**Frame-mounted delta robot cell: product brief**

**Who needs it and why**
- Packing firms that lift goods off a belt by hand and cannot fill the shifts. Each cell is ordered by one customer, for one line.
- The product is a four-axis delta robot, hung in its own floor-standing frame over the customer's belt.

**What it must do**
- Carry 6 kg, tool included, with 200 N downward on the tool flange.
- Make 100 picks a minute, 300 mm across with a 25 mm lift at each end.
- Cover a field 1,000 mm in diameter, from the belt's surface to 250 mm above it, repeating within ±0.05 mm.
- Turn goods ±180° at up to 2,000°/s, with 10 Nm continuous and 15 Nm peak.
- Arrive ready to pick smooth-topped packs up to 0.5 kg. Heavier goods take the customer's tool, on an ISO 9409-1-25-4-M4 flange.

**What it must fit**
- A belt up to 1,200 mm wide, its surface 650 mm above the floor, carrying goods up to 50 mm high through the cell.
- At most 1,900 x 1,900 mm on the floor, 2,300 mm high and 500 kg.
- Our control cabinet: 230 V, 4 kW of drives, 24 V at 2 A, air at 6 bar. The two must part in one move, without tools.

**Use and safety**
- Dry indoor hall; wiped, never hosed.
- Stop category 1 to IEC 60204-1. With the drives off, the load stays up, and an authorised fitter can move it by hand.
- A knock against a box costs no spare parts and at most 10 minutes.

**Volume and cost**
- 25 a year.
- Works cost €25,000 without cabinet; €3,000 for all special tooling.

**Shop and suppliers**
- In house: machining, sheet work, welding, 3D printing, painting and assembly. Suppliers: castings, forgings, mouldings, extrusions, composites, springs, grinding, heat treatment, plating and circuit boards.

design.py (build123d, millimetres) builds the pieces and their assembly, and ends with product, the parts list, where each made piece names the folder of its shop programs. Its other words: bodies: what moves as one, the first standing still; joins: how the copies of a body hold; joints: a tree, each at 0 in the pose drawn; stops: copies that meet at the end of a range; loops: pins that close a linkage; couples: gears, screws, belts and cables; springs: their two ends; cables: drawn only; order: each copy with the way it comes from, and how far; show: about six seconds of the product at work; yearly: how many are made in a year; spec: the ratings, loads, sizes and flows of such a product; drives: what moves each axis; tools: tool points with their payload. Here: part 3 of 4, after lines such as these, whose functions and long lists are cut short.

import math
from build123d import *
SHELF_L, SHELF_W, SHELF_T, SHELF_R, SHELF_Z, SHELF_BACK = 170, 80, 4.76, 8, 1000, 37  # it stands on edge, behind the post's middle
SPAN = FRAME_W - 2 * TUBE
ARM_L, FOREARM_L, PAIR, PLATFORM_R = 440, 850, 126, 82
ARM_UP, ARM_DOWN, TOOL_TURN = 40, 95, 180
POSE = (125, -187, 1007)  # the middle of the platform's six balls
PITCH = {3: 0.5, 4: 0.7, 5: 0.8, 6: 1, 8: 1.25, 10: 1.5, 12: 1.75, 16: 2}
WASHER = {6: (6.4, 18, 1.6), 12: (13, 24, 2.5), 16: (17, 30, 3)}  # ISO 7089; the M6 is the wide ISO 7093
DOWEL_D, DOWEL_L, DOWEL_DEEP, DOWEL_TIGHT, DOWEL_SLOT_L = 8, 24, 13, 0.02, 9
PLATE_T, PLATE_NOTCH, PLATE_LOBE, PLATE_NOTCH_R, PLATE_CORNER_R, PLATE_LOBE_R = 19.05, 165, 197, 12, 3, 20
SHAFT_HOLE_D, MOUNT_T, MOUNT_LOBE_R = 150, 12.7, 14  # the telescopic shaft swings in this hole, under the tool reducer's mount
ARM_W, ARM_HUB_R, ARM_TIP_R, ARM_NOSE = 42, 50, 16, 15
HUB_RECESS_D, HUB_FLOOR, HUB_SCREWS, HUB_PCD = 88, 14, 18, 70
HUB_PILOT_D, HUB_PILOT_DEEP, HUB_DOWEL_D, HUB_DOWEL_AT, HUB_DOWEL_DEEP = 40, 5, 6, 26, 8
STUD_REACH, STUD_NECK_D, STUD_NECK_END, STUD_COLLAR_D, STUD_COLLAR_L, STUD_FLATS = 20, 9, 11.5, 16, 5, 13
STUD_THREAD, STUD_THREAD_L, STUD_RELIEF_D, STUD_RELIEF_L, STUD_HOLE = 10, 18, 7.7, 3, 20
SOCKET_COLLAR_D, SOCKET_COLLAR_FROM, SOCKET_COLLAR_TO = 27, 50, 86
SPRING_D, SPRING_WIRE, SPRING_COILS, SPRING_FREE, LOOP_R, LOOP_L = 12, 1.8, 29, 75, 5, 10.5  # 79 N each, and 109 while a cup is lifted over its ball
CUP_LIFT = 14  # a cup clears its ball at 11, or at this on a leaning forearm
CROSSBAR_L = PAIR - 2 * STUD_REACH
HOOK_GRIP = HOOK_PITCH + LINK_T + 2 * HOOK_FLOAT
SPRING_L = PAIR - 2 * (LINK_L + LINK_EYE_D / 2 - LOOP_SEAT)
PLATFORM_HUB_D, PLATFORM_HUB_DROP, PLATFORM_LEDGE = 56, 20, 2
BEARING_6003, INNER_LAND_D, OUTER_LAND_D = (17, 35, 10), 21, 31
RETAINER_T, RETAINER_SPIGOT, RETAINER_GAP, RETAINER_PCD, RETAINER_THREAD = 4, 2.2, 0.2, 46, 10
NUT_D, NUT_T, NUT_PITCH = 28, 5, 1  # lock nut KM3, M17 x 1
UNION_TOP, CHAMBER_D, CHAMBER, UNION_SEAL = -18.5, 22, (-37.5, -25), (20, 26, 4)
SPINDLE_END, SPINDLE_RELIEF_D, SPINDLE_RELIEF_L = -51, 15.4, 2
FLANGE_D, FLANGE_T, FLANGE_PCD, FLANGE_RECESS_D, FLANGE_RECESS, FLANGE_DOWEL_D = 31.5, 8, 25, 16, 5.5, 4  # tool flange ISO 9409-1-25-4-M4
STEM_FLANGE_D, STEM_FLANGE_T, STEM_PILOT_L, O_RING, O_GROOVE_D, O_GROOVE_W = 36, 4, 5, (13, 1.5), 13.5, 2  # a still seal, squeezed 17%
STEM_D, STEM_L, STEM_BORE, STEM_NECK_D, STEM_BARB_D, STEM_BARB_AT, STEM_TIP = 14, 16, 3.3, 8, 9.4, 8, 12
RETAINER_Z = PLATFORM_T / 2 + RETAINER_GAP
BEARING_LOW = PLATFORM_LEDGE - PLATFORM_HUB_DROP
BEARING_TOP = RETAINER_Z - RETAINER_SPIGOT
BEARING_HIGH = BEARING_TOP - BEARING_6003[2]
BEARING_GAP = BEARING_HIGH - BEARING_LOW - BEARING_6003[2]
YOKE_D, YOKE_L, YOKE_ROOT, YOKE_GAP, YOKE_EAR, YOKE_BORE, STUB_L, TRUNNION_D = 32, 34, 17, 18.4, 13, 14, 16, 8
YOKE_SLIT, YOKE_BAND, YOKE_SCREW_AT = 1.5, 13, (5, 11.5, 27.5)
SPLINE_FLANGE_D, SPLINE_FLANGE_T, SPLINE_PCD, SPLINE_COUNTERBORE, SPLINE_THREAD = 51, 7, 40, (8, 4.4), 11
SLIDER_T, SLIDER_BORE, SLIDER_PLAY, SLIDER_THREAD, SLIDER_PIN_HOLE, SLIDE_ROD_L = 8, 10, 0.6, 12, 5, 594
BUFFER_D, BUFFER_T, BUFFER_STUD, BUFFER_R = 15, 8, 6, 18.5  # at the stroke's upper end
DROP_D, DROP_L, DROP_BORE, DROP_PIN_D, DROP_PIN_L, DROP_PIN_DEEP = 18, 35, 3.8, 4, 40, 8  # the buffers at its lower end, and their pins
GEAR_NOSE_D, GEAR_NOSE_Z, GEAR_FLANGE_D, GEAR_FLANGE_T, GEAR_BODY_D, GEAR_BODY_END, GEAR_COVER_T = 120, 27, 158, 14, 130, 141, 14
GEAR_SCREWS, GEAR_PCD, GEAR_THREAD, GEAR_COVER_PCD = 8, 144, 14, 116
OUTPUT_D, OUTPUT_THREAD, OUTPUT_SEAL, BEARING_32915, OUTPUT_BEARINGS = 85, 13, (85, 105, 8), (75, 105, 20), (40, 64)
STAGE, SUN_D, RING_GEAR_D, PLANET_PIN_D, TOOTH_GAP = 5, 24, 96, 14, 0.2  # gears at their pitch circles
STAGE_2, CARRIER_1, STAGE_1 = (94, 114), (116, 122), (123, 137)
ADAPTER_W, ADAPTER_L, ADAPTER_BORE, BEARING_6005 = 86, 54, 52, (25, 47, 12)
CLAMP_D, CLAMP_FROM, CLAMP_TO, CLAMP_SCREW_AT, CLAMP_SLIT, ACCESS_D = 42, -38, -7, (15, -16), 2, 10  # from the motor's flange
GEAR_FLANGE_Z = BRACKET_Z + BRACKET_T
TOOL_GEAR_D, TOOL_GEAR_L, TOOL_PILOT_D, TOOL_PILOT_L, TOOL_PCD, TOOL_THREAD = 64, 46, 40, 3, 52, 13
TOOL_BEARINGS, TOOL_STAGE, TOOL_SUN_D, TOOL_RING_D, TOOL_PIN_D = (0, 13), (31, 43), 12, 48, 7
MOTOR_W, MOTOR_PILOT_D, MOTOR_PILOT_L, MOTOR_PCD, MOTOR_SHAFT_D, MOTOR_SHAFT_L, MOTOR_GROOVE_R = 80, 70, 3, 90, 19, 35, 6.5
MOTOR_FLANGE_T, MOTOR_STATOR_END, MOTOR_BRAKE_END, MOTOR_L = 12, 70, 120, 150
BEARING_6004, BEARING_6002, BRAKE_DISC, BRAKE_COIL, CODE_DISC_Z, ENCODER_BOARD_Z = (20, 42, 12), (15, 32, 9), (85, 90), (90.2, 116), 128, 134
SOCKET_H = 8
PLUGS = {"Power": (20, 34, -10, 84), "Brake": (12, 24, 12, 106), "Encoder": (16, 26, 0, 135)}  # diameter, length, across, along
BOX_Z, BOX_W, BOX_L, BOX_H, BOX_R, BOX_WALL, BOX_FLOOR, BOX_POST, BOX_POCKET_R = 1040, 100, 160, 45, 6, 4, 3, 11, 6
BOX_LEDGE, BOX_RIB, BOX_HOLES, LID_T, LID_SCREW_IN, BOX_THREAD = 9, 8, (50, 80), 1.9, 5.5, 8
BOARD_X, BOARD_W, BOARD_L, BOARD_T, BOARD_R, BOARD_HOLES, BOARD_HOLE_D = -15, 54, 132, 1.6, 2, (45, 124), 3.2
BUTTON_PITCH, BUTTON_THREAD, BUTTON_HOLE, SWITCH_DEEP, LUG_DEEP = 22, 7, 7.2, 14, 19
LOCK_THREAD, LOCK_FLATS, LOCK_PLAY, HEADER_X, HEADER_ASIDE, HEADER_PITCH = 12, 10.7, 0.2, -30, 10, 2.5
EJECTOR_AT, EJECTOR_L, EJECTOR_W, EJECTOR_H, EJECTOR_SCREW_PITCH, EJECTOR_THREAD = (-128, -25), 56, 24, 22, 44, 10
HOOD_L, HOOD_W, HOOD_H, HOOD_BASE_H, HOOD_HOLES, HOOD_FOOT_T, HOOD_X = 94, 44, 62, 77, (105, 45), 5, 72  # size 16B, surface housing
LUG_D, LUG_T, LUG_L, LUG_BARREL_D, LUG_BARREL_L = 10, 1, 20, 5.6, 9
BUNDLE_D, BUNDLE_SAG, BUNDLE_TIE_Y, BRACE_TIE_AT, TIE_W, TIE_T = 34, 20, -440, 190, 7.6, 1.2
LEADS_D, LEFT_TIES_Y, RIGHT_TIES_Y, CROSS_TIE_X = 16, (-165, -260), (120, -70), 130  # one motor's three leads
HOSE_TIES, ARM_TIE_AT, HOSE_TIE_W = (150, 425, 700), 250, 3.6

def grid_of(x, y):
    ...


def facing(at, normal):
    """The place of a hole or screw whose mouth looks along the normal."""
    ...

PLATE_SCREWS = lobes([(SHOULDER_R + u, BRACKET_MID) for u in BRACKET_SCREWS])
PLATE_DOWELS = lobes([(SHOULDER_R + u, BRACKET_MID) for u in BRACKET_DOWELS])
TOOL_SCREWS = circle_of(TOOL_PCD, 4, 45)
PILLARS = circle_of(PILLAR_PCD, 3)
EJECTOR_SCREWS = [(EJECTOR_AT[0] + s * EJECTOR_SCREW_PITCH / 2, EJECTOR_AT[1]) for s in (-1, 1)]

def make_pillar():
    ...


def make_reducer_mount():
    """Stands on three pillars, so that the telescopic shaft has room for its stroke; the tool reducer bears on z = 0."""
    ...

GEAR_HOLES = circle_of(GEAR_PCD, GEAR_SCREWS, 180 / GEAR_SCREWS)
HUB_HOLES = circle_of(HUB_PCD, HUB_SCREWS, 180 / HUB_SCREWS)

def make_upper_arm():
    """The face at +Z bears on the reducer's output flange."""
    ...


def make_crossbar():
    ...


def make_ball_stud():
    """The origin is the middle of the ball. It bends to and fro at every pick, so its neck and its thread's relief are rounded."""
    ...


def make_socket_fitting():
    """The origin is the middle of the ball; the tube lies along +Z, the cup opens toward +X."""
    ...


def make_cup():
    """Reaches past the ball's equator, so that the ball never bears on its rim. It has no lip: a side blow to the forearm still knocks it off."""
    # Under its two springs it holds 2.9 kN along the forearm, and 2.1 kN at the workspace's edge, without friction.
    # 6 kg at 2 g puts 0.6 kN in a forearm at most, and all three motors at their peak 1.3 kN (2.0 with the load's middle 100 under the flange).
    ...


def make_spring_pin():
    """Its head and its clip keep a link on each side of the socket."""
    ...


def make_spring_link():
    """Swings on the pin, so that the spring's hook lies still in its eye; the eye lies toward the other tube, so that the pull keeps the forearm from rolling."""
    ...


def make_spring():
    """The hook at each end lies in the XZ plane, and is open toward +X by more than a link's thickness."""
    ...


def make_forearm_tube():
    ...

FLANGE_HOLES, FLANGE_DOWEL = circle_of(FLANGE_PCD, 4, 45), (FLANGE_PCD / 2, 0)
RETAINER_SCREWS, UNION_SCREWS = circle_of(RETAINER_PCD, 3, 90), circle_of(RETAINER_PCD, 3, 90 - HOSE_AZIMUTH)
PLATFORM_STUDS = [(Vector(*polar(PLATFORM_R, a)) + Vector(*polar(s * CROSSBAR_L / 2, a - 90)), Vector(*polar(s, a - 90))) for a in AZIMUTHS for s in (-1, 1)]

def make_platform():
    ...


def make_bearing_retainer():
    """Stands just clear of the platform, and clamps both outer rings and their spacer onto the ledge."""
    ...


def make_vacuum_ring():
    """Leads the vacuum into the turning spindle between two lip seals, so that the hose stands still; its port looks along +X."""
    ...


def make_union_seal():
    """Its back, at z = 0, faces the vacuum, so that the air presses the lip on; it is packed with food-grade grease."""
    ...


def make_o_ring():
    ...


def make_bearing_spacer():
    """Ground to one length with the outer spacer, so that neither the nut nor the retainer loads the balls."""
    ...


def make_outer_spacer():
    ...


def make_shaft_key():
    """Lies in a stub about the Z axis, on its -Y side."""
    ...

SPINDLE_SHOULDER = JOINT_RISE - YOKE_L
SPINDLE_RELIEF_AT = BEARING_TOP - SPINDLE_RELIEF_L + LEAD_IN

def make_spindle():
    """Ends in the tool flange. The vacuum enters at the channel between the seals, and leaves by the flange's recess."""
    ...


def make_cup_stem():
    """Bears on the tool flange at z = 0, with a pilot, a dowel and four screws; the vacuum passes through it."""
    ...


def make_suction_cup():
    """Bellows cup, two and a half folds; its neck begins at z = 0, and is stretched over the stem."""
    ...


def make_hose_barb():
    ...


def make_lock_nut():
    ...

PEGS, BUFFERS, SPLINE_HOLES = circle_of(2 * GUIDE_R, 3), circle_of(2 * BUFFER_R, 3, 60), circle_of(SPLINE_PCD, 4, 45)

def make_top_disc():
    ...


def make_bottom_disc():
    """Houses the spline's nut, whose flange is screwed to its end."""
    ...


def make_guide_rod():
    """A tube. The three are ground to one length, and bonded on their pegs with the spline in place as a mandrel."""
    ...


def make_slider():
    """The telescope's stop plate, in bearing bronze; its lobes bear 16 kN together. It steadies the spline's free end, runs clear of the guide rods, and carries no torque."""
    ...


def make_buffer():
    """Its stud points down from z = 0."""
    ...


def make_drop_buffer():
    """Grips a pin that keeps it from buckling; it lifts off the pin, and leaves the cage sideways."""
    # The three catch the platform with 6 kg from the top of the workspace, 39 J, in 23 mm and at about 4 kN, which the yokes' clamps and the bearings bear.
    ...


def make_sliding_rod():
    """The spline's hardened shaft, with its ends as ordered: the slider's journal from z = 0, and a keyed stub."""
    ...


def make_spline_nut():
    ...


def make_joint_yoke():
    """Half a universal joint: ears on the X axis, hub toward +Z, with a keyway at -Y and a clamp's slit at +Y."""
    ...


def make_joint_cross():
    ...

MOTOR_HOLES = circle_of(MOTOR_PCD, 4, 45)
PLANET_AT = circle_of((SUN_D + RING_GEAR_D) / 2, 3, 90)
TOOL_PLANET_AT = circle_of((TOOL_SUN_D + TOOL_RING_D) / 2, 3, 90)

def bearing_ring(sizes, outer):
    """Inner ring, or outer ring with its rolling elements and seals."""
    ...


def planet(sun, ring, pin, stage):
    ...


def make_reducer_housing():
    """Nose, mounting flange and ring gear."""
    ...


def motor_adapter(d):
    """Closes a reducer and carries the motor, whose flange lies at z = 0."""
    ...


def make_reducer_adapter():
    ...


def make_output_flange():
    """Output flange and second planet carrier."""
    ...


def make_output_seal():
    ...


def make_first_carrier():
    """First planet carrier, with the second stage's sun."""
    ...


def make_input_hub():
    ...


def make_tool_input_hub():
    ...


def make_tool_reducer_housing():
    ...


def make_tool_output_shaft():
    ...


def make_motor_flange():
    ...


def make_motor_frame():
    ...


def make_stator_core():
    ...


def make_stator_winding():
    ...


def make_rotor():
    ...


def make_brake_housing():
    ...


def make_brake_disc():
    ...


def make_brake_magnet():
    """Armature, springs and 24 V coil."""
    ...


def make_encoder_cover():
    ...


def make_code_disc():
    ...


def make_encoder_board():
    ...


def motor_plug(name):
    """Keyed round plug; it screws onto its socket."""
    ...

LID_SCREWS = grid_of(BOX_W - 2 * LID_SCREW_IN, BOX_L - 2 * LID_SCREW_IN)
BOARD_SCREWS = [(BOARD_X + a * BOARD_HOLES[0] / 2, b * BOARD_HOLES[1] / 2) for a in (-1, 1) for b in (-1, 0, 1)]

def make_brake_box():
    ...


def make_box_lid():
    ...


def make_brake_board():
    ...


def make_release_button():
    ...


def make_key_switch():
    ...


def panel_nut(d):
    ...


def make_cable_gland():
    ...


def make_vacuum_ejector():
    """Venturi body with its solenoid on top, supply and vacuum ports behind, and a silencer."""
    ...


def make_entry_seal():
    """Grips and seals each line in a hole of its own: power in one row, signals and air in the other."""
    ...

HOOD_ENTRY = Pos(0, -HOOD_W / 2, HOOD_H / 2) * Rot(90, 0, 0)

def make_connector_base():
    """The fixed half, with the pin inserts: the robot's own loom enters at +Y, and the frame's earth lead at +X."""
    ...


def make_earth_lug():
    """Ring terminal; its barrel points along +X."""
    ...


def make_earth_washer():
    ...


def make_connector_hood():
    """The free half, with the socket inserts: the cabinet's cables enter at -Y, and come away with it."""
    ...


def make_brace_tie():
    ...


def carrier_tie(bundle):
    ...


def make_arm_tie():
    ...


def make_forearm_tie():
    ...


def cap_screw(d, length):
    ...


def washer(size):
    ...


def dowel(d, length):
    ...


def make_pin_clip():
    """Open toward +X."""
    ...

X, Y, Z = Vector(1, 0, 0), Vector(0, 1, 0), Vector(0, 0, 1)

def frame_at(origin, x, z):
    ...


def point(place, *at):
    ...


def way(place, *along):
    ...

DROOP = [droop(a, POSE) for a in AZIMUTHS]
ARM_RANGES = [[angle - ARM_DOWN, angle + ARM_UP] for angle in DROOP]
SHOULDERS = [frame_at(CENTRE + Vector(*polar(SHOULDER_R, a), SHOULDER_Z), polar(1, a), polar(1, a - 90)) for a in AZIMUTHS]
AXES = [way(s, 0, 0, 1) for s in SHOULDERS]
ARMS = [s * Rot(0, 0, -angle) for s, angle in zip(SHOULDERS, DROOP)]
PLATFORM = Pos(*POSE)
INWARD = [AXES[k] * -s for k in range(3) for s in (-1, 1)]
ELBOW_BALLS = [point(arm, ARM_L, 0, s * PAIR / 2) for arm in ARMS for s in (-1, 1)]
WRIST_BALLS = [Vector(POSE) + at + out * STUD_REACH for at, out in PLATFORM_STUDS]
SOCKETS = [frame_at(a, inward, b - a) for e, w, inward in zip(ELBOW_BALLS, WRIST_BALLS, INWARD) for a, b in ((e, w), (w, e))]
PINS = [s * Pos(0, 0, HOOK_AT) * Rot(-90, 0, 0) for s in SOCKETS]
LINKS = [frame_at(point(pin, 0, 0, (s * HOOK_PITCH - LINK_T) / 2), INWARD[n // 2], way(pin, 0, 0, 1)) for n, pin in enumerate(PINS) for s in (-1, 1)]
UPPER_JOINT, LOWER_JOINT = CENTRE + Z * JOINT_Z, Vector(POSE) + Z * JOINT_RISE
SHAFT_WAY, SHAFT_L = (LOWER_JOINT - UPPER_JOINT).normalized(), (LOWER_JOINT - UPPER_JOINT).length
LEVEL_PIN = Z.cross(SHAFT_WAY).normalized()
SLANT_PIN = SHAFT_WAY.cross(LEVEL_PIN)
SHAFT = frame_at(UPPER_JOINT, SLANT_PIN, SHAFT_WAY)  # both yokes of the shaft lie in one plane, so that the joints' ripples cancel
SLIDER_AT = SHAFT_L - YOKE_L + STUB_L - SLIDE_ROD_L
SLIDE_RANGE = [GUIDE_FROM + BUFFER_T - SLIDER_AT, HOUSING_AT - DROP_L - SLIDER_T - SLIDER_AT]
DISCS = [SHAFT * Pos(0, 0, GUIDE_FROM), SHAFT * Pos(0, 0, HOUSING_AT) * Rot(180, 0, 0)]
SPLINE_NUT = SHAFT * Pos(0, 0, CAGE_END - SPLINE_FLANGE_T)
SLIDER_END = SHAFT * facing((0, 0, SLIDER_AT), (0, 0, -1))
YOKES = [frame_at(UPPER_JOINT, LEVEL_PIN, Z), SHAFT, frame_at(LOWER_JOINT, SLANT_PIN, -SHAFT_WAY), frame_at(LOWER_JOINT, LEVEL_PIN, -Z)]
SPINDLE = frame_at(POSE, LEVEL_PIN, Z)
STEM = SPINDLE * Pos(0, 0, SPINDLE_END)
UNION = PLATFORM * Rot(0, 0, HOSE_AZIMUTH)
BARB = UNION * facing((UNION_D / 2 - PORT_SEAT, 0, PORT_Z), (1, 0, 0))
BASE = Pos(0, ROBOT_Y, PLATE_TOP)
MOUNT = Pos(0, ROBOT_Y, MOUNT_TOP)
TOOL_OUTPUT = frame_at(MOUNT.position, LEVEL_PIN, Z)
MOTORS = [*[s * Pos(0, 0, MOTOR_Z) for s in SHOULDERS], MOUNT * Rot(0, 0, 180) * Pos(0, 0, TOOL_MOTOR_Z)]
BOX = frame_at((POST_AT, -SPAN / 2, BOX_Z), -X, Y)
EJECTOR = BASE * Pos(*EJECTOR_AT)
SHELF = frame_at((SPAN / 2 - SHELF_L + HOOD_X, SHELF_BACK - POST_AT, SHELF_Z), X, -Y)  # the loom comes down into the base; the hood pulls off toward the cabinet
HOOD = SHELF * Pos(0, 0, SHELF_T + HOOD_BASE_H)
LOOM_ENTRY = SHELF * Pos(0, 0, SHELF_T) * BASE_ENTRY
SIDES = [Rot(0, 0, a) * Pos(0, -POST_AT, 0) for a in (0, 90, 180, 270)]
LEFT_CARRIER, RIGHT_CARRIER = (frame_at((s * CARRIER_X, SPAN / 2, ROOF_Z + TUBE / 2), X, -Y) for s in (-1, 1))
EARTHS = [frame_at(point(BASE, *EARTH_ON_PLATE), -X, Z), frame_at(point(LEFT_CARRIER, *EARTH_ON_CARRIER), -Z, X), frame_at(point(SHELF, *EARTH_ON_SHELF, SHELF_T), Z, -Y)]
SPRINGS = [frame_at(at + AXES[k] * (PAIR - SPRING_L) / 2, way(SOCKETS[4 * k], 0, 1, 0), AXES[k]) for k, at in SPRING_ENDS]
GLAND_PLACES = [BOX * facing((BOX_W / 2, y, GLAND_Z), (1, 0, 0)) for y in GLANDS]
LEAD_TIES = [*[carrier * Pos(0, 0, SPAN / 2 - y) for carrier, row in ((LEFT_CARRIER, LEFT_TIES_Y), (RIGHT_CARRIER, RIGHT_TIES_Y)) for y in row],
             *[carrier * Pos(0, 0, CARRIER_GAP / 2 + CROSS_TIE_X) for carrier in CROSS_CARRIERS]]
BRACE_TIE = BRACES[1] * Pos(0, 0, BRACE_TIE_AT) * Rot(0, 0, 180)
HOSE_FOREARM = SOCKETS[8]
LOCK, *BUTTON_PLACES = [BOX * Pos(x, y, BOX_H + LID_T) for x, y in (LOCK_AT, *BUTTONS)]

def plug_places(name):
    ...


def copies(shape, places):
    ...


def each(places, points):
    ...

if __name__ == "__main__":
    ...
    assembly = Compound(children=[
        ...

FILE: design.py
        *copies(dowel(DOWEL_D, DOWEL_L), each([BASE], [(x, y, -PLATE_T - DOWEL_L / 2) for x, y in PLATE_DOWELS])),  # Bracket dowel
        *copies(cap_screw(10, 40), each([BASE], PLATE_SCREWS)),  # Bracket screw
        *copies(make_reducer_housing(), SHOULDERS),  # Reducer housing
        *copies(make_reducer_adapter(), MOTORS[:3]),  # Reducer adapter
        *copies(make_output_flange(), ARMS),  # Output flange
        *copies(make_output_seal(), each(SHOULDERS, [(0, 0, GEAR_NOSE_Z + 1)])),  # Output seal
        *copies(bearing_ring(BEARING_32915, True), each(SHOULDERS, [(0, 0, z) for z in OUTPUT_BEARINGS])),  # Taper bearing cup
        *copies(bearing_ring(BEARING_32915, False), each(SHOULDERS, [(0, 0, z) for z in OUTPUT_BEARINGS])),  # Taper bearing cone
        *copies(planet(SUN_D, RING_GEAR_D, PLANET_PIN_D, STAGE_2), each(ARMS, [(x, y, STAGE_2[0]) for x, y in PLANET_AT])),  # Second planet
        *copies(make_first_carrier(), SHOULDERS),  # First carrier
        *copies(planet(SUN_D, RING_GEAR_D, PLANET_PIN_D, STAGE_1), each(SHOULDERS, [(x, y, STAGE_1[0]) for x, y in PLANET_AT])),  # First planet
        *copies(make_input_hub(), MOTORS[:3]),  # Input hub
        *copies(bearing_ring(BEARING_6005, True), each(MOTORS[:3], [(0, 0, 2 - ADAPTER_L)])),  # Input bearing outer
        *copies(bearing_ring(BEARING_6005, False), each(MOTORS[:3], [(0, 0, 2 - ADAPTER_L)])),  # Input bearing inner
        *copies(cap_screw(6, 25), each(SHOULDERS, [(x, y, GEAR_FLANGE_Z + GEAR_FLANGE_T) for x, y in GEAR_HOLES])),  # Reducer screw
        *copies(make_pillar(), each([BASE], PILLARS)),  # Pillar
        MOUNT * make_reducer_mount(),  # Reducer mount-1
        *copies(cap_screw(8, 90), each([MOUNT], PILLARS)),  # Pillar bolt
        MOUNT * make_tool_reducer_housing(),  # Tool reducer housing-1
        MOTORS[3] * motor_adapter(TOOL_GEAR_D),  # Tool reducer adapter-1
        TOOL_OUTPUT * make_tool_output_shaft(),  # Tool output shaft-1
        *copies(bearing_ring(BEARING_6003, True), each([MOUNT], [(0, 0, z) for z in TOOL_BEARINGS])),  # Tool output bearing outer
        *copies(bearing_ring(BEARING_6003, False), each([MOUNT], [(0, 0, z) for z in TOOL_BEARINGS])),  # Tool output bearing inner
        *copies(planet(TOOL_SUN_D, TOOL_RING_D, TOOL_PIN_D, TOOL_STAGE), each([TOOL_OUTPUT], [(x, y, TOOL_STAGE[0]) for x, y in TOOL_PLANET_AT])),  # Tool planet
        MOTORS[3] * make_tool_input_hub(),  # Tool input hub-1
        MOTORS[3] * Pos(0, 0, 2 - ADAPTER_L) * bearing_ring(BEARING_6005, True),  # Tool input bearing outer-1
        MOTORS[3] * Pos(0, 0, 2 - ADAPTER_L) * bearing_ring(BEARING_6005, False),  # Tool input bearing inner-1
        *copies(cap_screw(5, 20), [MOUNT * facing((x, y, -MOUNT_T), (0, 0, -1)) for x, y in TOOL_SCREWS]),  # Tool reducer screw
        *copies(cap_screw(5, 16), [m * facing((CLAMP_SCREW_AT[0], -6, CLAMP_SCREW_AT[1]), (0, -1, 0)) for m in MOTORS]),  # Clamp screw
        *copies(make_motor_flange(), MOTORS),  # Motor flange
        *copies(make_motor_frame(), MOTORS),  # Motor frame
        *copies(make_stator_core(), MOTORS),  # Stator core
        *copies(make_stator_winding(), MOTORS),  # Stator winding
        *copies(make_rotor(), MOTORS),  # Rotor
        *copies(bearing_ring(BEARING_6004, True), MOTORS),  # Front bearing outer
        *copies(bearing_ring(BEARING_6004, False), MOTORS),  # Front bearing inner
        *copies(bearing_ring(BEARING_6002, True), each(MOTORS, [(0, 0, MOTOR_STATOR_END)])),  # Rear bearing outer
        *copies(bearing_ring(BEARING_6002, False), each(MOTORS, [(0, 0, MOTOR_STATOR_END)])),  # Rear bearing inner
        *copies(make_brake_housing(), MOTORS),  # Brake housing
        *copies(make_brake_disc(), MOTORS),  # Brake disc
        *copies(make_brake_magnet(), MOTORS),  # Brake magnet
        *copies(make_code_disc(), MOTORS),  # Code disc
        *copies(make_encoder_board(), MOTORS),  # Encoder board
        *copies(make_encoder_cover(), MOTORS),  # Encoder cover
        *copies(cap_screw(6, 20), each(MOTORS, [(x, y, MOTOR_FLANGE_T) for x, y in MOTOR_HOLES])),  # Motor screw
        *copies(motor_plug("Power"), plug_places("Power")),  # Power plug
        *copies(motor_plug("Brake"), plug_places("Brake")),  # Brake plug
        *copies(motor_plug("Encoder"), plug_places("Encoder")),  # Encoder plug
        *copies(make_upper_arm(), ARMS),  # Upper arm
        *copies(dowel(HUB_DOWEL_D, 16), each(ARMS, [(HUB_DOWEL_AT, 0, ARM_W / 2 - HUB_DOWEL_DEEP)])),  # Hub dowel
        *copies(cap_screw(5, 25), [arm * facing((x, y, ARM_W / 2 - HUB_FLOOR), (0, 0, -1)) for arm in ARMS for x, y in HUB_HOLES]),  # Hub screw
        *copies(make_crossbar(), each(ARMS, [(ARM_L, 0, 0)])),  # Crossbar
        *copies(cap_screw(5, 20), [arm * facing((ARM_L + ARM_NOSE, 0, 0), (1, 0, 0)) for arm in ARMS]),  # Crossbar screw

        *copies(make_ball_stud(), [frame_at(at, Z, inward) for balls in (ELBOW_BALLS, WRIST_BALLS) for at, inward in zip(balls, INWARD)]),  # Ball stud
        *copies(make_socket_fitting(), SOCKETS),  # Socket fitting
        *copies(make_cup(), [s * Rot(0, 90, 0) for s in SOCKETS]),  # Cup
        *copies(make_spring_pin(), PINS),  # Spring pin
        *copies(make_spring_link(), LINKS),  # Spring link
        *copies(make_pin_clip(), each(PINS, [(0, 0, HOOK_GRIP / 2)])),  # Pin clip
        *copies(make_forearm_tube(), each(SOCKETS[::2], [(0, 0, SOCKET_COLLAR_TO)])),  # Forearm tube
        *copies(make_spring(), SPRINGS),  # Spring
        PLATFORM * make_platform(),  # Platform-1
        *copies(bearing_ring(BEARING_6003, True), each([PLATFORM], [(0, 0, BEARING_LOW), (0, 0, BEARING_HIGH)])),  # Spindle bearing outer
        *copies(bearing_ring(BEARING_6003, False), each([PLATFORM], [(0, 0, BEARING_LOW), (0, 0, BEARING_HIGH)])),  # Spindle bearing inner
        PLATFORM * Pos(0, 0, BEARING_HIGH - BEARING_GAP) * make_bearing_spacer(),  # Bearing spacer-1
        PLATFORM * Pos(0, 0, BEARING_HIGH - BEARING_GAP) * make_outer_spacer(),  # Outer spacer-1
        PLATFORM * Pos(0, 0, RETAINER_Z) * make_bearing_retainer(),  # Bearing retainer-1
        *copies(cap_screw(4, 12), each([PLATFORM], [(x, y, RETAINER_Z + RETAINER_T) for x, y in RETAINER_SCREWS])),  # Retainer screw
        UNION * make_vacuum_ring(),  # Vacuum ring-1
        *copies(make_union_seal(), [UNION * facing((0, 0, z), (0, 0, s)) for z, s in zip(CHAMBER, (-1, 1))]),  # Union seal
        *copies(cap_screw(4, 12), [PLATFORM * facing((x, y, -PLATFORM_HUB_DROP - RETAINER_T), (0, 0, -1)) for x, y in RETAINER_SCREWS]),  # Ring screw
        SPINDLE * make_spindle(),  # Spindle-1
        SPINDLE * Pos(0, 0, BEARING_TOP) * make_lock_nut(),  # Lock nut-1
        STEM * make_cup_stem(),  # Cup stem-1
        STEM * Pos(0, 0, STEM_PILOT_L / 2) * make_o_ring(),  # O-ring-1
        STEM * Pos(*FLANGE_DOWEL, -STEM_FLANGE_T) * dowel(FLANGE_DOWEL_D, 10),  # Stem dowel-1
        *copies(cap_screw(4, 10), [STEM * facing((x, y, -STEM_FLANGE_T), (0, 0, -1)) for x, y in FLANGE_HOLES]),  # Stem screw
        BARB * make_hose_barb(),  # Hose barb-1
        STEM * Pos(0, 0, -STEM_L) * make_suction_cup(),  # Suction cup-1
        *copies(make_joint_yoke(), YOKES),  # Joint yoke
        *copies(make_joint_cross(), [frame_at(at, LEVEL_PIN, SHAFT_WAY) for at in (UPPER_JOINT, LOWER_JOINT)]),  # Joint cross
        *copies(make_shaft_key(), each(YOKES, [(0, 0, YOKE_L - STUB_L / 2)])),  # Shaft key
        *copies(cap_screw(5, 16), [yoke * facing(YOKE_SCREW_AT, (1, 0, 0)) for yoke in YOKES]),  # Yoke screw
        DISCS[0] * make_top_disc(),  # Top disc-1
        DISCS[1] * make_bottom_disc(),  # Bottom disc-1
        *copies(make_guide_rod(), each(DISCS[:1], PEGS)),  # Guide rod
        *copies(make_buffer(), each(DISCS[:1], BUFFERS)),  # Buffer
        *copies(dowel(DROP_PIN_D, DROP_PIN_L), each(DISCS[1:], [(x, y, -DROP_PIN_DEEP) for x, y in BUFFERS])),  # Buffer pin
        *copies(make_drop_buffer(), each(DISCS[1:], BUFFERS)),  # Drop buffer
        SPLINE_NUT * make_spline_nut(),  # Spline nut-1
        *copies(cap_screw(4, 12), each([SPLINE_NUT], [(x, y, SPLINE_FLANGE_T - SPLINE_COUNTERBORE[1]) for x, y in SPLINE_HOLES])),  # Spline screw
        SHAFT * Pos(0, 0, SLIDER_AT) * make_sliding_rod(),  # Sliding rod-1
        SHAFT * Pos(0, 0, SLIDER_AT) * make_slider(),  # Slider-1
        SLIDER_END * washer(6),  # Slider washer-1
        SLIDER_END * Pos(0, 0, WASHER[6][2]) * cap_screw(6, 12),  # Slider screw-1
        BOX * make_brake_box(),  # Brake box-1
        *copies(cap_screw(4, 10), each([BOX], [(x, y, BOX_FLOOR) for x, y in grid_of(*BOX_HOLES)])),  # Box screw
        BOX * Pos(0, 0, BOX_LEDGE) * make_brake_board(),  # Brake board-1
        *copies(cap_screw(3, 8), each([BOX], [(x, y, BOX_LEDGE + BOARD_T) for x, y in BOARD_SCREWS])),  # Board screw
        *copies(make_cable_gland(), GLAND_PLACES),  # Cable gland
        BOX * Pos(0, 0, BOX_H) * make_box_lid(),  # Box lid-1
        *copies(cap_screw(3, 8), each([BOX], [(x, y, BOX_H + LID_T) for x, y in LID_SCREWS])),  # Lid screw
        *copies(make_release_button(), BUTTON_PLACES),  # Release button
        *copies(panel_nut(BUTTON_THREAD), BUTTON_PLACES),  # Button nut
        LOCK * make_key_switch(),  # Key switch-1
        LOCK * facing((0, 0, -LID_T), (0, 0, -1)) * panel_nut(LOCK_THREAD),  # Key switch nut-1
        EJECTOR * make_vacuum_ejector(),  # Vacuum ejector-1
        *copies(cap_screw(4, 30), each([BASE], [(x, y, EJECTOR_H) for x, y in EJECTOR_SCREWS])),  # Ejector screw
        SHELF * Pos(0, 0, SHELF_T) * make_connector_base(),  # Connector base-1
        HOOD * make_connector_hood(),  # Connector hood-1
        *copies(make_entry_seal(), [LOOM_ENTRY, HOOD * HOOD_ENTRY]),  # Entry seal
        *copies(cap_screw(5, 10), each([SHELF], [(x, y, SHELF_T + HOOD_FOOT_T) for x, y in grid_of(*HOOD_HOLES)])),  # Connector screw
        *copies(make_earth_washer(), EARTHS),  # Earth washer
        *copies(make_earth_lug(), each(EARTHS, [(0, 0, LUG_T)])),  # Earth lug
        *copies(cap_screw(5, 8), each(EARTHS, [(0, 0, 2 * LUG_T)])),  # Earth screw
        BRACE_TIE * make_brace_tie(),  # Brace tie-1
        RIGHT_CARRIER * Pos(0, 0, SPAN / 2 - BUNDLE_TIE_Y) * carrier_tie(BUNDLE_D),  # Carrier tie-1
        *copies(carrier_tie(LEADS_D), LEAD_TIES),  # Lead tie
        ARMS[2] * frame_at((ARM_TIE_AT, 0, 0), -Y, X) * make_arm_tie(),  # Arm tie-1
        *copies(make_forearm_tie(), each([HOSE_FOREARM], [(0, 0, z) for z in HOSE_TIES])),  # Forearm tie
    ])


# ---------------------------------------------------------------- the product

def named(piece, *numbers):
    return [f"{piece}-{n}" for n in numbers]


def share(piece, k, count=1):
    """The copies of a piece that belong to the k-th unit."""
    return named(piece, *range(k * count + 1, (k + 1) * count + 1))


def shares(k, pieces):
    return [name for piece, count in pieces.items() for name in share(piece, k, count)]


def made(piece, material, finish, **more):
    return {piece: {"folder": piece.lower().replace(" ", "_"), "material": material, "finish": finish, **more}}


def part_of(unit, piece, grams, finish="steel", material="steel", **more):
    return {piece: {"bought": unit, "grams": grams, "finish": finish, "material": material, **more}}


def thread(d, start, end, male=False, pitch=None):
    return {"male": male, "d": d, "pitch": pitch or PITCH[d], "from": list(start), "to": list(end)}


def threads(d, points, z0, z1):
    return [thread(d, (x, y, z0), (x, y, z1)) for x, y in points]


def socket_threads(*names):
    return [thread(d - 4, (x, MOTOR_W / 2 + 2, z), (x, MOTOR_W / 2 + SOCKET_H, z), True, 1) for d, _, x, z in (PLUGS[name] for name in names)]


def plug_thread(name):
    return [thread(PLUGS[name][0] - 4, (0, 0, 2), (0, 0, SOCKET_H), pitch=1)]


def put(names, direction, travel, **more):
    return {"put": [names] if isinstance(names, str) else names, "from": list(Vector(direction).normalized()), "travel": travel, **more}


STEEL, ALUMINIUM, STRONG_ALUMINIUM, ACETAL = "mild steel S235", "aluminium 6061-T6", "aluminium 7075-T6", "acetal (POM)"
WHITE, BLACK_PAINT, BLACK, BRIGHT, DARK_PLASTIC = "#efede4 paint", "#17181b paint", "black anodised", "aluminium", "black plastic"
MOTOR = "AC servo motor 1 kW 230 V 6.6 A, 3.18 Nm at 3000 rpm, 80 mm frame, with 24 V brake and 17-bit absolute encoder"
REDUCER = "planetary reducer 25:1, two stages, flange output on taper roller bearings, 250 Nm"
TOOL_REDUCER = "planetary gearbox 5:1, size 60, 14 mm keyed output shaft, 40 Nm"
U_JOINT = "universal joint with needle bearings, 32 x 68, 14 mm clamp hubs with keyways, 45 degrees, 25 Nm"
SPLINE = "ball spline 16, preloaded, sealed flange nut 31 x 50, hardened shaft with machined ends, 60 Nm"
TILT_SET = "spherical washer with conical seat, DIN 6319 C 17 and G 19, hardened, 3 degrees"
CONNECTOR = "heavy-duty connector size 16B, surface housing and latched side-entry hood with multi-cable entries, keyed, with power, signal and air modules, 400 V 16 A"
CLAMP_THREAD = [thread(5, (CLAMP_SCREW_AT[0], CLAMP_SLIT / 2, CLAMP_SCREW_AT[1]), (CLAMP_SCREW_AT[0], 14, CLAMP_SCREW_AT[1]))]
YOKE_THREAD = [thread(5, (-YOKE_SLIT / 2, *YOKE_SCREW_AT[1:]), (-YOKE_SCREW_AT[1], *YOKE_SCREW_AT[1:]))]
STUD_ENDS = [thread(STUD_THREAD, (0, 0, s * CROSSBAR_L / 2), (0, 0, s * (CROSSBAR_L / 2 - STUD_HOLE))) for s in (-1, 1)]

PIECES = {
    **{k: v for piece in ("Foot plate", "Post", "Box post", "Post cap", "Beam", "Knee brace", "Left carrier", "Right carrier", "Cross carrier", "Long sleeve", "Short sleeve", "Connector shelf")
       for k, v in made(piece, STEEL, WHITE).items()},
    **made("Hanger bar", STEEL, BLACK_PAINT), **made("Hanger block", ALUMINIUM, BLACK), **made("Spacer", ALUMINIUM, BRIGHT), **made("Hanger shim", "stainless steel 304", "stainless steel"),
    **made("Base plate", ALUMINIUM, BLACK), **made("Drive bracket", ALUMINIUM, BLACK), **made("Upper arm", STRONG_ALUMINIUM, BRIGHT),
    **made("Pillar", ALUMINIUM, BRIGHT), **made("Reducer mount", ALUMINIUM, BLACK),
    **made("Crossbar", STRONG_ALUMINIUM, BRIGHT, threads=STUD_ENDS),
    **made("Ball stud", "stainless steel 420", "stainless steel", threads=[thread(STUD_THREAD, (0, 0, STUD_REACH + STUD_RELIEF_L), (0, 0, STUD_REACH + STUD_THREAD_L), True)]),
    **made("Socket fitting", ALUMINIUM, BLACK), **made("Cup", ACETAL, DARK_PLASTIC), **made("Spring pin", "stainless steel 303", "stainless steel"),
    **made("Spring link", ACETAL, DARK_PLASTIC), **made("Spring", "stainless steel 304", "stainless steel"),
    **made("Platform", ALUMINIUM, BLACK, threads=[thread(STUD_THREAD, at, at - out * STUD_HOLE) for at, out in PLATFORM_STUDS]),
    **made("Bearing retainer", ALUMINIUM, BLACK), **made("Vacuum ring", ALUMINIUM, BRIGHT), **made("Bearing spacer", "stainless steel 303", "stainless steel"),
    **made("Outer spacer", "stainless steel 303", "stainless steel"),
    **made("Spindle", "stainless steel 303", "stainless steel", threads=[thread(BEARING_6003[0], (0, 0, SPINDLE_RELIEF_AT + SPINDLE_RELIEF_L), (0, 0, SPINDLE_SHOULDER), True, NUT_PITCH)]),
    **made("Cup stem", ALUMINIUM, BRIGHT), **made("Top disc", "stainless steel 303", "stainless steel"), **made("Bottom disc", ALUMINIUM, BRIGHT),
    **made("Guide rod", "stainless steel 304", "stainless steel"), **made("Slider", "phosphor bronze", "bronze"),
    **made("Brake box", ALUMINIUM, BLACK), **made("Box lid", "aluminium 5052-H32", BLACK), **made("Brake board", "FR4", "green plastic"),

    **part_of(REDUCER, "Reducer housing", 3700, "aluminium"),
    **part_of(REDUCER, "Reducer adapter", 950, "aluminium", "aluminium", threads=threads(6, MOTOR_HOLES, 0, -GEAR_THREAD)),
    **part_of(REDUCER, "Output flange", 1650, threads=threads(5, HUB_HOLES, ARM_W / 2, ARM_W / 2 + OUTPUT_THREAD)),
    **part_of(REDUCER, "Output seal", 35, "black rubber", "rubber NBR"),
    **part_of(REDUCER, "Taper bearing cup", 340), **part_of(REDUCER, "Taper bearing cone", 180),
    **part_of(REDUCER, "Second planet", 130), **part_of(REDUCER, "First carrier", 370), **part_of(REDUCER, "First planet", 90),
    **part_of(REDUCER, "Input hub", 350, threads=CLAMP_THREAD), **part_of(REDUCER, "Input bearing outer", 55), **part_of(REDUCER, "Input bearing inner", 25),
    **part_of(TOOL_REDUCER, "Tool reducer housing", 620, "aluminium", threads=threads(5, TOOL_SCREWS, 0, TOOL_THREAD)),
    **part_of(TOOL_REDUCER, "Tool reducer adapter", 580, "aluminium", "aluminium", threads=threads(6, MOTOR_HOLES, 0, -GEAR_THREAD)),
    **part_of(TOOL_REDUCER, "Tool output shaft", 180), **part_of(TOOL_REDUCER, "Tool output bearing outer", 27), **part_of(TOOL_REDUCER, "Tool output bearing inner", 12),
    **part_of(TOOL_REDUCER, "Tool planet", 20), **part_of(TOOL_REDUCER, "Tool input hub", 310, threads=CLAMP_THREAD),
    **part_of(TOOL_REDUCER, "Tool input bearing outer", 55), **part_of(TOOL_REDUCER, "Tool input bearing inner", 25),
    **part_of(MOTOR, "Motor flange", 180, "aluminium", "aluminium"), **part_of(MOTOR, "Motor frame", 230, BLACK_PAINT, "aluminium"),
    **part_of(MOTOR, "Stator core", 550), **part_of(MOTOR, "Stator winding", 400, "copper", "copper"), **part_of(MOTOR, "Rotor", 660),
    **part_of(MOTOR, "Front bearing outer", 47), **part_of(MOTOR, "Front bearing inner", 22), **part_of(MOTOR, "Rear bearing outer", 21), **part_of(MOTOR, "Rear bearing inner", 9),
    **part_of(MOTOR, "Brake housing", 370, "aluminium", "aluminium", threads=socket_threads("Power", "Brake")), **part_of(MOTOR, "Brake disc", 45, "brown plastic"), **part_of(MOTOR, "Brake magnet", 560),
    **part_of(MOTOR, "Code disc", 10, "clear", "glass"), **part_of(MOTOR, "Encoder board", 15, "green paint", "FR4"), **part_of(MOTOR, "Encoder cover", 100, DARK_PLASTIC, "PBT-GF30", threads=socket_threads("Encoder")),
    **part_of("round power plug, 4 poles, keyed, 400 V 20 A", "Power plug", 40, "aluminium", "zinc", threads=plug_thread("Power")),
    **part_of("round brake plug, 2 poles, keyed, 24 V 3 A", "Brake plug", 12, "aluminium", "zinc", threads=plug_thread("Brake")),
    **part_of("round encoder plug, 7 poles, keyed, shielded", "Encoder plug", 22, "aluminium", "zinc", threads=plug_thread("Encoder")),
    **part_of(U_JOINT, "Joint yoke", 90, "blackened steel", threads=YOKE_THREAD), **part_of(U_JOINT, "Joint cross", 40, "blackened steel"),
    **part_of(SPLINE, "Spline nut", 230, "blackened steel"), **part_of(SPLINE, "Sliding rod", 888, threads=threads(6, [(0, 0)], 0, SLIDER_THREAD)),
    **part_of("rubber buffer 15 x 8 with M4 stud", "Buffer", 4, "black rubber", "rubber NR", threads=[thread(4, (0, 0, 0), (0, 0, -BUFFER_STUD), True)]),
    **part_of("cellular polyurethane buffer 18 x 35, bored for a 4 mm pin, 15 J and 1.5 kN at 24 mm", "Drop buffer", 5, "grey rubber", "foam"),
    **part_of(TILT_SET, "Spherical washer", 13, "blackened steel"), **part_of(TILT_SET, "Conical seat", 66, "blackened steel"),
    **part_of("parallel pin ISO 2338 20 x 80", "Stop pin", 197),
    **part_of("parallel key DIN 6885 A 5 x 5 x 14", "Shaft key", 2.5), **part_of("washer ISO 7093 M6", "Slider washer", 2.8, "zinc steel"),
    **part_of("rotary shaft seal 20 x 26 x 4, single lip", "Union seal", 2, "black rubber", "rubber NBR"),
    **part_of("carbon fibre tube 22 x 19, cut to length", "Forearm tube", 104, "#1b1b1d plastic", "carbon fibre"),
    **part_of("lock nut KM3, M17 x 1", "Lock nut", 13, threads=[thread(BEARING_6003[0], (0, 0, 0), (0, 0, NUT_T), pitch=NUT_PITCH)]),
    **part_of("bellows suction cup 34, 2.5 folds", "Suction cup", 11, "black rubber", "rubber NBR"),
    **part_of("hose barb M5 with captive gasket, for 5 mm hose", "Hose barb", 3, "nickel", "brass", threads=[thread(5, (0, 0, 0), (0, 0, -4), True)]),
    **part_of("vacuum ejector with solenoid valve 24 V 1 W and silencer, 6 bar", "Vacuum ejector", 110, "#3f78b5 plastic", "PBT-GF30"),
    **part_of(CONNECTOR, "Connector base", 520, "grey paint", "aluminium"), **part_of(CONNECTOR, "Connector hood", 380, "grey paint", "aluminium"),
    **part_of(CONNECTOR, "Entry seal", 32, "black rubber", "rubber NBR"),
    **part_of("push button, momentary, 24 V 1 A, M7 x 0.75", "Release button", 3, DARK_PLASTIC, "PA6", threads=[thread(BUTTON_THREAD, (0, 0, -LID_T), (0, 0, 4), True, 0.75)]),
    **part_of("panel nut M7 x 0.75", "Button nut", 0.5, "nickel", "brass", threads=[thread(BUTTON_THREAD, (0, 0, 0), (0, 0, 2), pitch=0.75)]),
    **part_of("key switch, on-off, key free only when off, 24 V 4 A, M12 x 0.75", "Key switch", 12, "nickel", "zinc", threads=[thread(LOCK_THREAD, (0, 0, 0), (0, 0, -SWITCH_DEEP), True, 0.75)]),
    **part_of("panel nut M12 x 0.75", "Key switch nut", 1, "nickel", "brass", threads=[thread(LOCK_THREAD, (0, 0, 0), (0, 0, 2), pitch=0.75)]),
    **part_of("ring terminal M5 for 2.5 mm2", "Earth lug", 1.5, "nickel", "copper"), **part_of("serrated lock washer DIN 6798 A 5.3", "Earth washer", 0.3, "zinc steel"),
    **{k: v for piece, size, grams in (("Brace tie", "7.6 x 370", 3), ("Carrier tie", "7.6 x 450", 4), ("Lead tie", "7.6 x 370", 3), ("Arm tie", "3.6 x 290", 1), ("Forearm tie", "3.6 x 140", 0.5))
       for k, v in part_of(f"cable tie {size}", piece, grams, DARK_PLASTIC if piece == "Forearm tie" else "white plastic", "PA6", flexible=True).items()},
    **{piece: {"bought": size, **({"finish": "zinc steel"} if piece in ("Hub screw", "Reducer screw", "Hanger nut") else {})} for piece, size in {
        "Carrier washer": "ISO7089 M12", "Hanger washer": "ISO7089 M16", "Bar bolt": "ISO4762 M12x120", "Block bolt": "ISO4762 M12x80",
        "Short hanger bolt": "ISO4762 M16x100", "Long hanger bolt": "ISO4762 M16x200", "Hanger nut": "ISO4032 M16", "Ring screw": "ISO4762 M4x12", "Earth screw": "ISO4762 M5x8", "O-ring": "ORING 13x1.5",
        "Pillar bolt": "ISO4762 M8x90", "Stem screw": "ISO4762 M4x10", "Stem dowel": "ISO2338 4x10", "Buffer pin": "ISO2338 4x40", "Spline screw": "ISO4762 M4x12", "Slider screw": "ISO4762 M6x12", "Pin clip": "DIN6799 4",
        "Bracket dowel": "ISO2338 8x24", "Hub dowel": "ISO2338 6x16", "Bracket screw": "ISO4762 M10x40", "Reducer screw": "ISO4762 M6x25", "Motor screw": "ISO4762 M6x20",
        "Tool reducer screw": "ISO4762 M5x20", "Clamp screw": "ISO4762 M5x16", "Hub screw": "ISO4762 M5x25", "Crossbar screw": "ISO4762 M5x20", "Yoke screw": "ISO4762 M5x16",
        "Retainer screw": "ISO4762 M4x12", "Box screw": "ISO4762 M4x10", "Board screw": "ISO4762 M3x8", "Lid screw": "ISO4762 M3x8", "Ejector screw": "ISO4762 M4x30",
        "Connector screw": "ISO4762 M5x10", "Spindle bearing outer": "BEARING 6003", "Spindle bearing inner": "BEARING 6003", "Cable gland": "GLAND M12"}.items()},
}

MOTOR_CASE = dict.fromkeys(("Motor flange", "Motor frame", "Stator core", "Stator winding", "Front bearing outer", "Rear bearing outer", "Brake housing", "Brake magnet", "Encoder board", "Encoder cover"), 1)
MOTOR_ROTOR = dict.fromkeys(("Rotor", "Front bearing inner", "Rear bearing inner", "Brake disc", "Code disc"), 1)
REDUCER_PARTS = {"Reducer housing": 1, "Reducer adapter": 1, "Output flange": 1, "Output seal": 1, "Taper bearing cup": 2, "Taper bearing cone": 2, "Second planet": 3,
                 "First carrier": 1, "First planet": 3, "Input hub": 1, "Input bearing outer": 1, "Input bearing inner": 1}
TOOL_REDUCER_PARTS = {"Tool reducer housing": 1, "Tool reducer adapter": 1, "Tool output shaft": 1, "Tool output bearing outer": 2, "Tool output bearing inner": 2, "Tool planet": 3,
                      "Tool input hub": 1, "Tool input bearing outer": 1, "Tool input bearing inner": 1}
FOREARM_PARTS = {"Socket fitting": 2, "Cup": 2, "Spring pin": 2, "Pin clip": 2, "Forearm tube": 1}
TILT_PARTS = {"Spherical washer": 1, "Conical seat": 1}
HUB = dict.fromkeys(("Joint yoke", "Shaft key", "Yoke screw"), 1)
POSTS = ["Post-1", "Box post-1", "Post-2", "Post-3"]
FOREARMS = [f"forearm {k}{side}" for k in (1, 2, 3) for side in "ab"]
SHOULDER_JOINTS = [f"shoulder {k}" for k in (1, 2, 3)]
PLANET_RATIO = -2 * RING_GEAR_D / (RING_GEAR_D - SUN_D)

BODIES = {"frame": ["Base plate-1"]}
JOINTS, COUPLES, JOINS = [], [], []


def hinge(name, on, moves, at, axis, **more):
    JOINTS.append({"name": name, "type": "hinge", "on": on, "moves": moves, "at": list(at), "axis": list(axis), **more})


def geared(name, names, on, at, axis, drive, ratio, between):
    """A wheel inside a bought reducer, on its own hinge."""
    BODIES[name] = names
    hinge(name, on, name, at, axis)
    COUPLES.append({"follows": name, "drive": drive, "ratio": ratio, "between": between, "unit": True})


# The controller keeps the platform within 550 of the robot's axis and between z = 730 and 1030, less the low front edge, where the frame's rail stands.
# That takes the arms from 34 up to 94 down, and the shaft's joints to 38 degrees; the three arms never reach their ends together.
# It takes the telescopic shaft from 695 to 1137, and the shaft meets its buffers at 662 and 1140.
for k, joint in enumerate(SHOULDER_JOINTS):
    n, at, axis = k + 1, SHOULDERS[k].position, AXES[k]
    BODIES[f"arm {n}"] = shares(k, {"Upper arm": 1, "Output flange": 1, "Taper bearing cone": 2, "Hub dowel": 1, "Hub screw": HUB_SCREWS, "Crossbar": 1, "Crossbar screw": 1, "Ball stud": 2})
    hinge(joint, "frame", f"arm {n}", at, axis, range=ARM_RANGES[k],
          after={other: round(DROOP[j] - 20, 1) for j, other in enumerate(SHOULDER_JOINTS) if j != k})
    geared(f"carrier {n}", [f"First carrier-{n}"], "frame", at, axis, joint, STAGE, [f"First carrier-{n}", f"Output flange-{n}"])
    geared(f"rotor {n}", shares(k, {**MOTOR_ROTOR, "Input hub": 1, "Input bearing inner": 1, "Clamp screw": 1}), "frame", at, axis, f"carrier {n}", STAGE, [f"Input hub-{n}", f"First carrier-{n}"])
    for j, (x, y) in enumerate(PLANET_AT, 3 * k + 1):
        geared(f"second planet {j}", [f"Second planet-{j}"], f"arm {n}", point(ARMS[k], x, y, STAGE_2[0]), axis, joint, PLANET_RATIO, [f"Second planet-{j}", f"Reducer housing-{n}"])
        geared(f"first planet {j}", [f"First planet-{j}"], f"carrier {n}", point(SHOULDERS[k], x, y, STAGE_1[0]), axis, f"carrier {n}", PLANET_RATIO, [f"First planet-{j}", f"First carrier-{n}"])
    JOINS += [[f"Input hub-{n}", f"Rotor-{n}", "clamp"], [f"Hub dowel-{n}", f"Upper arm-{n}", "press"], *[[d, f"Drive bracket-{n}", "press"] for d in (*share("Bracket dowel", (1, 0, 2)[k], 2), *share("Stop pin", k, 2))]]

for j, forearm in enumerate(FOREARMS):
    BODIES[forearm] = shares(j, FOREARM_PARTS)
    JOINTS.append({"name": "elbow" + forearm[7:], "type": "ball", "on": f"arm {j // 2 + 1}", "moves": forearm, "at": list(ELBOW_BALLS[j]), "axis": list(way(SOCKETS[2 * j], 0, 0, 1))})
    for n in (2 * j + 1, 2 * j + 2):
        JOINS += [[f"Socket fitting-{n}", f"Forearm tube-{j + 1}", "glue"], [f"Cup-{n}", f"Socket fitting-{n}", "press"]]

# Each spring swings with its two links on the pins of a pair of forearms, and keeps its length.
SPRING_LOOPS, SPRING_LINKS = [], []
for n, spring in enumerate(SPRINGS):
    k, name, axis = n // 4, f"spring {n + 1}", way(spring, 1, 0, 0)
    links, (near, far) = named("Spring link", n + 4 * k + 1, n + (-1) ** n + 4 * k + 5), (point(spring, 0, 0, (SPRING_L + s * PAIR) / 2) for s in (-1, 1))
    BODIES[name] = [*links, f"Spring-{n + 1}"]
    SPRING_LINKS.append(links)
    hinge(name, FOREARMS[2 * k], name, near, axis)
    SPRING_LOOPS.append({"between": [name, FOREARMS[2 * k + 1]], "at": list(far), "axis": list(axis)})

BODIES["arm 3"] += ["Arm tie-1"]
BODIES["forearm 3a"] += share("Forearm tie", 0, len(HOSE_TIES))
BODIES.update({
    "platform": ["Platform-1", "Bearing retainer-1", "Outer spacer-1", "Vacuum ring-1", "Hose barb-1", *share("Ball stud", 1, 6),
                 *shares(0, {"Spindle bearing outer": 2, "Union seal": 2, "Retainer screw": 3, "Ring screw": 3})],
    "spindle": ["Spindle-1", "Bearing spacer-1", "Lock nut-1", "Cup stem-1", "O-ring-1", "Stem dowel-1", "Suction cup-1", *shares(3, HUB), *shares(0, {"Spindle bearing inner": 2, "Stem screw": 4})],
    "tool output": ["Tool output shaft-1", *shares(0, HUB), *share("Tool output bearing inner", 0, 2)],
    "upper cross": ["Joint cross-1"], "lower cross": ["Joint cross-2"],
    "guide": ["Top disc-1", "Bottom disc-1", "Spline nut-1", *shares(1, HUB), *shares(0, {"Guide rod": 3, "Buffer": 3, "Buffer pin": 3, "Drop buffer": 3, "Spline screw": 4})],
    "sliding rod": ["Sliding rod-1", "Slider-1", "Slider washer-1", "Slider screw-1", *shares(2, HUB)],
})
JOINTS.append({"name": "wrist", "type": "ball", "on": FOREARMS[0], "moves": "platform", "at": list(WRIST_BALLS[0]), "axis": list(way(SOCKETS[0], 0, 0, 1))})
hinge("tool turn", "frame", "tool output", UPPER_JOINT, Z, range=[-TOOL_TURN, TOOL_TURN])
hinge("upper joint level pin", "tool output", "upper cross", UPPER_JOINT, LEVEL_PIN)
hinge("upper joint slant pin", "upper cross", "guide", UPPER_JOINT, SLANT_PIN)
JOINTS.append({"name": "telescope", "type": "slide", "on": "guide", "moves": "sliding rod", "at": list(point(SHAFT, 0, 0, SLIDER_AT)), "axis": list(SHAFT_WAY), "range": SLIDE_RANGE})
hinge("lower joint slant pin", "sliding rod", "lower cross", LOWER_JOINT, SLANT_PIN)
hinge("spindle", "platform", "spindle", POSE, Z)
geared("rotor 4", [*shares(3, {**MOTOR_ROTOR, "Clamp screw": 1}), "Tool input hub-1", "Tool input bearing inner-1"], "frame", MOUNT.position, Z, "tool turn", STAGE, ["Tool input hub-1", "Tool planet-1"])

for j, (x, y) in enumerate(TOOL_PLANET_AT, 1):
    geared(f"tool planet {j}", [f"Tool planet-{j}"], "tool output", point(TOOL_OUTPUT, x, y, TOOL_STAGE[0]), Z, "tool turn", PLANET_RATIO, [f"Tool planet-{j}", "Tool reducer housing-1"])

# Every screw and stud of the drives, arms, platform and telescopic shaft, and the spindle's nut, goes in with medium threadlocker; the joins leave it out
# The ball studs take 20 Nm, which keeps their collars shut under the forearms' load.
# The frame is MIG welded all round each joint and ground flush at the sleeves, before it is painted.
JOINS += [[post, f"{piece}-{n}", "weld"] for n, post in enumerate(POSTS, 1) for piece in ("Foot plate", "Post cap")]
for side in range(4):
    for end in (0, 1):
        post, brace = POSTS[(side + end) % 4], f"Knee brace-{2 * side + end + 1}"
        JOINS += [[a, b, "weld"] for a, b in ((f"Beam-{side + 1}", post), (f"Beam-{side + 5}", post), (brace, post), (brace, f"Beam-{side + 1}"))]
JOINS += [[carrier, other, "weld"] for carrier in ("Left carrier-1", "Right carrier-1") for other in ("Beam-1", "Beam-3", "Cross carrier-1", "Cross carrier-2")]
JOINS += [[s, "Left carrier-1", "weld"] for s in share("Long sleeve", 0, 2)] + [[s, "Right carrier-1", "weld"] for s in share("Short sleeve", 0, 4)]
JOINS += [
    ["Connector shelf-1", "Box post-1", "weld"], ["Tool input hub-1", "Rotor-4", "clamp"], ["Suction cup-1", "Cup stem-1", "snap"], ["Stem dowel-1", "Cup stem-1", "press"],
    *[[f"Joint yoke-{n}", shaft, "clamp"] for n, shaft in enumerate(("Tool output shaft-1", "Top disc-1", "Sliding rod-1", "Spindle-1"), 1)],
    *[[rod, disc, "glue"] for rod in share("Guide rod", 0, 3) for disc in ("Top disc-1", "Bottom disc-1")],
    *[join for n in (1, 2, 3) for join in ([f"Buffer pin-{n}", "Bottom disc-1", "press"], [f"Drop buffer-{n}", f"Buffer pin-{n}", "press"])],
    *[[seal, "Vacuum ring-1", "press"] for seal in share("Union seal", 0, 2)],
    # The cable ties are ratcheted tight
    ["Brace tie-1", "Knee brace-2", "tie"], ["Carrier tie-1", "Right carrier-1", "tie"], ["Arm tie-1", "Upper arm-3", "tie"],
    *[[f"Lead tie-{n}", carrier, "tie"] for n, carrier in enumerate((*2 * ["Left carrier-1"], *2 * ["Right carrier-1"], *share("Cross carrier", 0, 2)), 1)],
    *[[tie, "Forearm tube-5", "tie"] for tie in share("Forearm tie", 0, len(HOSE_TIES))],
]

KEYS = [put(f"Shaft key-{n}", way(yoke, 0, -1, 0), 6) for n, yoke in enumerate(YOKES, 1)]
CLAMPS = [put(f"Yoke screw-{n}", way(yoke, 1, 0, 0), 25) for n, yoke in enumerate(YOKES, 1)]
ORDER = [
    {"put": share("Foot plate", 0, 4)}, put(POSTS, Z, 50), put(share("Post cap", 0, 4), Z, 30),
    *[put(named("Beam", side + 5, side + 1), way(SIDES[side], 0, -1, 0), 150) for side in range(4)],
    *[put(share("Knee brace", side, 2), way(SIDES[side], 0, -1, 0), 150) for side in range(4)],
    {"group": "left carrier", "steps": [{"put": ["Left carrier-1"]}, put(share("Long sleeve", 0, 2), Z, 120)]},
    {"group": "right carrier", "steps": [{"put": ["Right carrier-1"]}, put(share("Short sleeve", 0, 4), X, 80)]},
    put("@left carrier", Z, 150), put("@right carrier", Z, 150), put(share("Cross carrier", 0, 2), Z, 150), put("Connector shelf-1", -X, 50),
    put("Hanger bar-1", -Z, 50), put(share("Carrier washer", 0, 2), Z, 20), put(share("Bar bolt", 0, 2), Z, 140),
    put(share("Hanger block", 0, 2), -X, 50), put(named("Carrier washer", 3, 4, 5, 6), X, 20), put(share("Block bolt", 0, 4), X, 110),
    {"group": "base", "steps": [
        {"put": ["Base plate-1"]}, put(share("Drive bracket", 0, 3), -Z, 40), put(share("Bracket dowel", 0, 6), Z, 50), put(share("Bracket screw", 0, 12), Z, 60),
        *[put(share("Stop pin", k, 2), -axis, 40) for k, axis in enumerate(AXES)], put(share("Spacer", 0, 3), Z, 30),
        *[put(shares(k, TILT_PARTS), Z, 20) for k in range(3)], put("Vacuum ejector-1", Z, 30), put(share("Ejector screw", 0, 2), Z, 50),
        {"group": "mount", "steps": [{"put": ["Reducer mount-1"]}, put(shares(0, TOOL_REDUCER_PARTS), Z, 80), put(share("Tool reducer screw", 0, 4), -Z, 50), KEYS[0]]},
        put(share("Pillar", 0, 3), Z, 20), put("@mount", Z, 40), put(share("Pillar bolt", 0, 3), Z, 110)]},
    # The base is hoisted under the hangers, and shimmed until it is level within 0.1 in 1000; the nuts then take 150 Nm.
    put("@base", -Z, 300), *[put(shares(k, TILT_PARTS), Z, 20) for k in range(3, 6)], put(["Short hanger bolt-1", *share("Long hanger bolt", 0, 2)], Z, 220),
    put(share("Hanger shim", 0, 3), -X, 60), put(share("Hanger washer", 0, 3), -Z, 30), put(share("Hanger nut", 0, 3), -Z, 30),
]
for k, motor in enumerate(MOTORS):
    back, up = way(motor, 0, 0, 1), way(motor, 0, 1, 0)
    if k < 3:
        ORDER += [{"put": shares(k, REDUCER_PARTS), "path": [list(back * 56), list(-Z * 200)]}, put(share("Reducer screw", k, GEAR_SCREWS), back, 140)]
    ORDER += [put(shares(k, {**MOTOR_CASE, **MOTOR_ROTOR}), back, 60), put(share("Motor screw", k, 4), back, 170), put(share("Clamp screw", k), -up, 60),
              put(shares(k, {"Power plug": 1, "Brake plug": 1, "Encoder plug": 1}), up, 15)]
# Each forearm is bonded in a jig with two parallel pins, which go through the sockets' reamed holes: they set its length, and turn both cups the same way.
for j, forearm in enumerate(FOREARMS):
    steps = [{"put": share("Forearm tube", j)}]
    for n in (2 * j, 2 * j + 1):
        ORDER.append({"group": f"socket {n + 1}", "steps": [{"put": share("Socket fitting", n)}, put(share("Cup", n), way(SOCKETS[n], 1, 0, 0), 25)]})
        steps.append(put(f"@socket {n + 1}", way(SOCKETS[n], 0, 0, -1), 50))
    ORDER.append({"group": forearm, "steps": steps})
# On the bench, each slack spring takes a link on each hook.
for n, (spring, links) in enumerate(zip(SPRINGS, SPRING_LINKS)):
    ORDER.append({"group": f"spring {n + 1}", "steps": [{"put": share("Spring", n)}, *[
        {"put": [link], "turn": {"at": list(point(spring, 0, 0, middle)), "axis": list(way(spring, 0, -inward, 0)), "angle": 90},
         "path": [list(way(spring, 0, 0, inward * (LOOP_L - LOOP_R) / 2)), list(way(spring, SPRING_D, 0, 0))]} for link, middle, inward in zip(links, (LOOP_R, SPRING_L - LOOP_R), (1, -1))]]})


def pinned(j):
    """The pins and clips that fasten four links to this forearm."""
    return [step for n in (2 * j, 2 * j + 1) for step in (put(share("Spring pin", n), way(PINS[n], 0, 0, -1), 45), put(share("Pin clip", n), way(PINS[n], -1, 0, 0), 12))]


def spread(*forearms):
    """These forearms and their links, drawn outward against the springs; the cups go over the balls one after the other."""
    return {name: list(-INWARD[j] * CUP_LIFT) for j in forearms for name in shares(j, {**FOREARM_PARTS, "Spring link": 4})}


# Two forearms lie close together on the bench, and their four springs are pinned to them slack.
# The pair is then spread (200 N at a cup) over the balls of its arm, and hangs on it while the arm is bolted on.
for k, axis in enumerate(AXES):
    (a, b), first, second = share("Ball stud", k, 2), 2 * k, 2 * k + 1
    ORDER += [{"group": f"pair {k + 1}", "steps": [
                  {"put": ["@" + FOREARMS[first]]}, *[put(f"@spring {n + 1}", way(SOCKETS[4 * k + n // 2 % 2], 0, -(-1) ** n, 0), 20) for n in range(4 * k, 4 * k + 4)], *pinned(first),
                  put("@" + FOREARMS[second], -INWARD[second], 40), *pinned(second)]},
              {"group": f"arm {k + 1}", "steps": [{"put": share("Upper arm", k)}, put(share("Crossbar", k), axis, 80), put(share("Crossbar screw", k), way(ARMS[k], 1, 0, 0), 30), put(a, -axis, 25), put(b, axis, 25),
                                                  put(share("Hub dowel", k), axis, 20)]},
              {"group": f"limb {k + 1}", "steps": [{"put": [f"@pair {k + 1}"]}, put(f"@arm {k + 1}", way(SOCKETS[4 * k], 0, 0, -1), 50, aside=spread(first, second))]},
              put(f"@limb {k + 1}", -axis, 30), put(share("Hub screw", k, HUB_SCREWS), -axis, 60)]
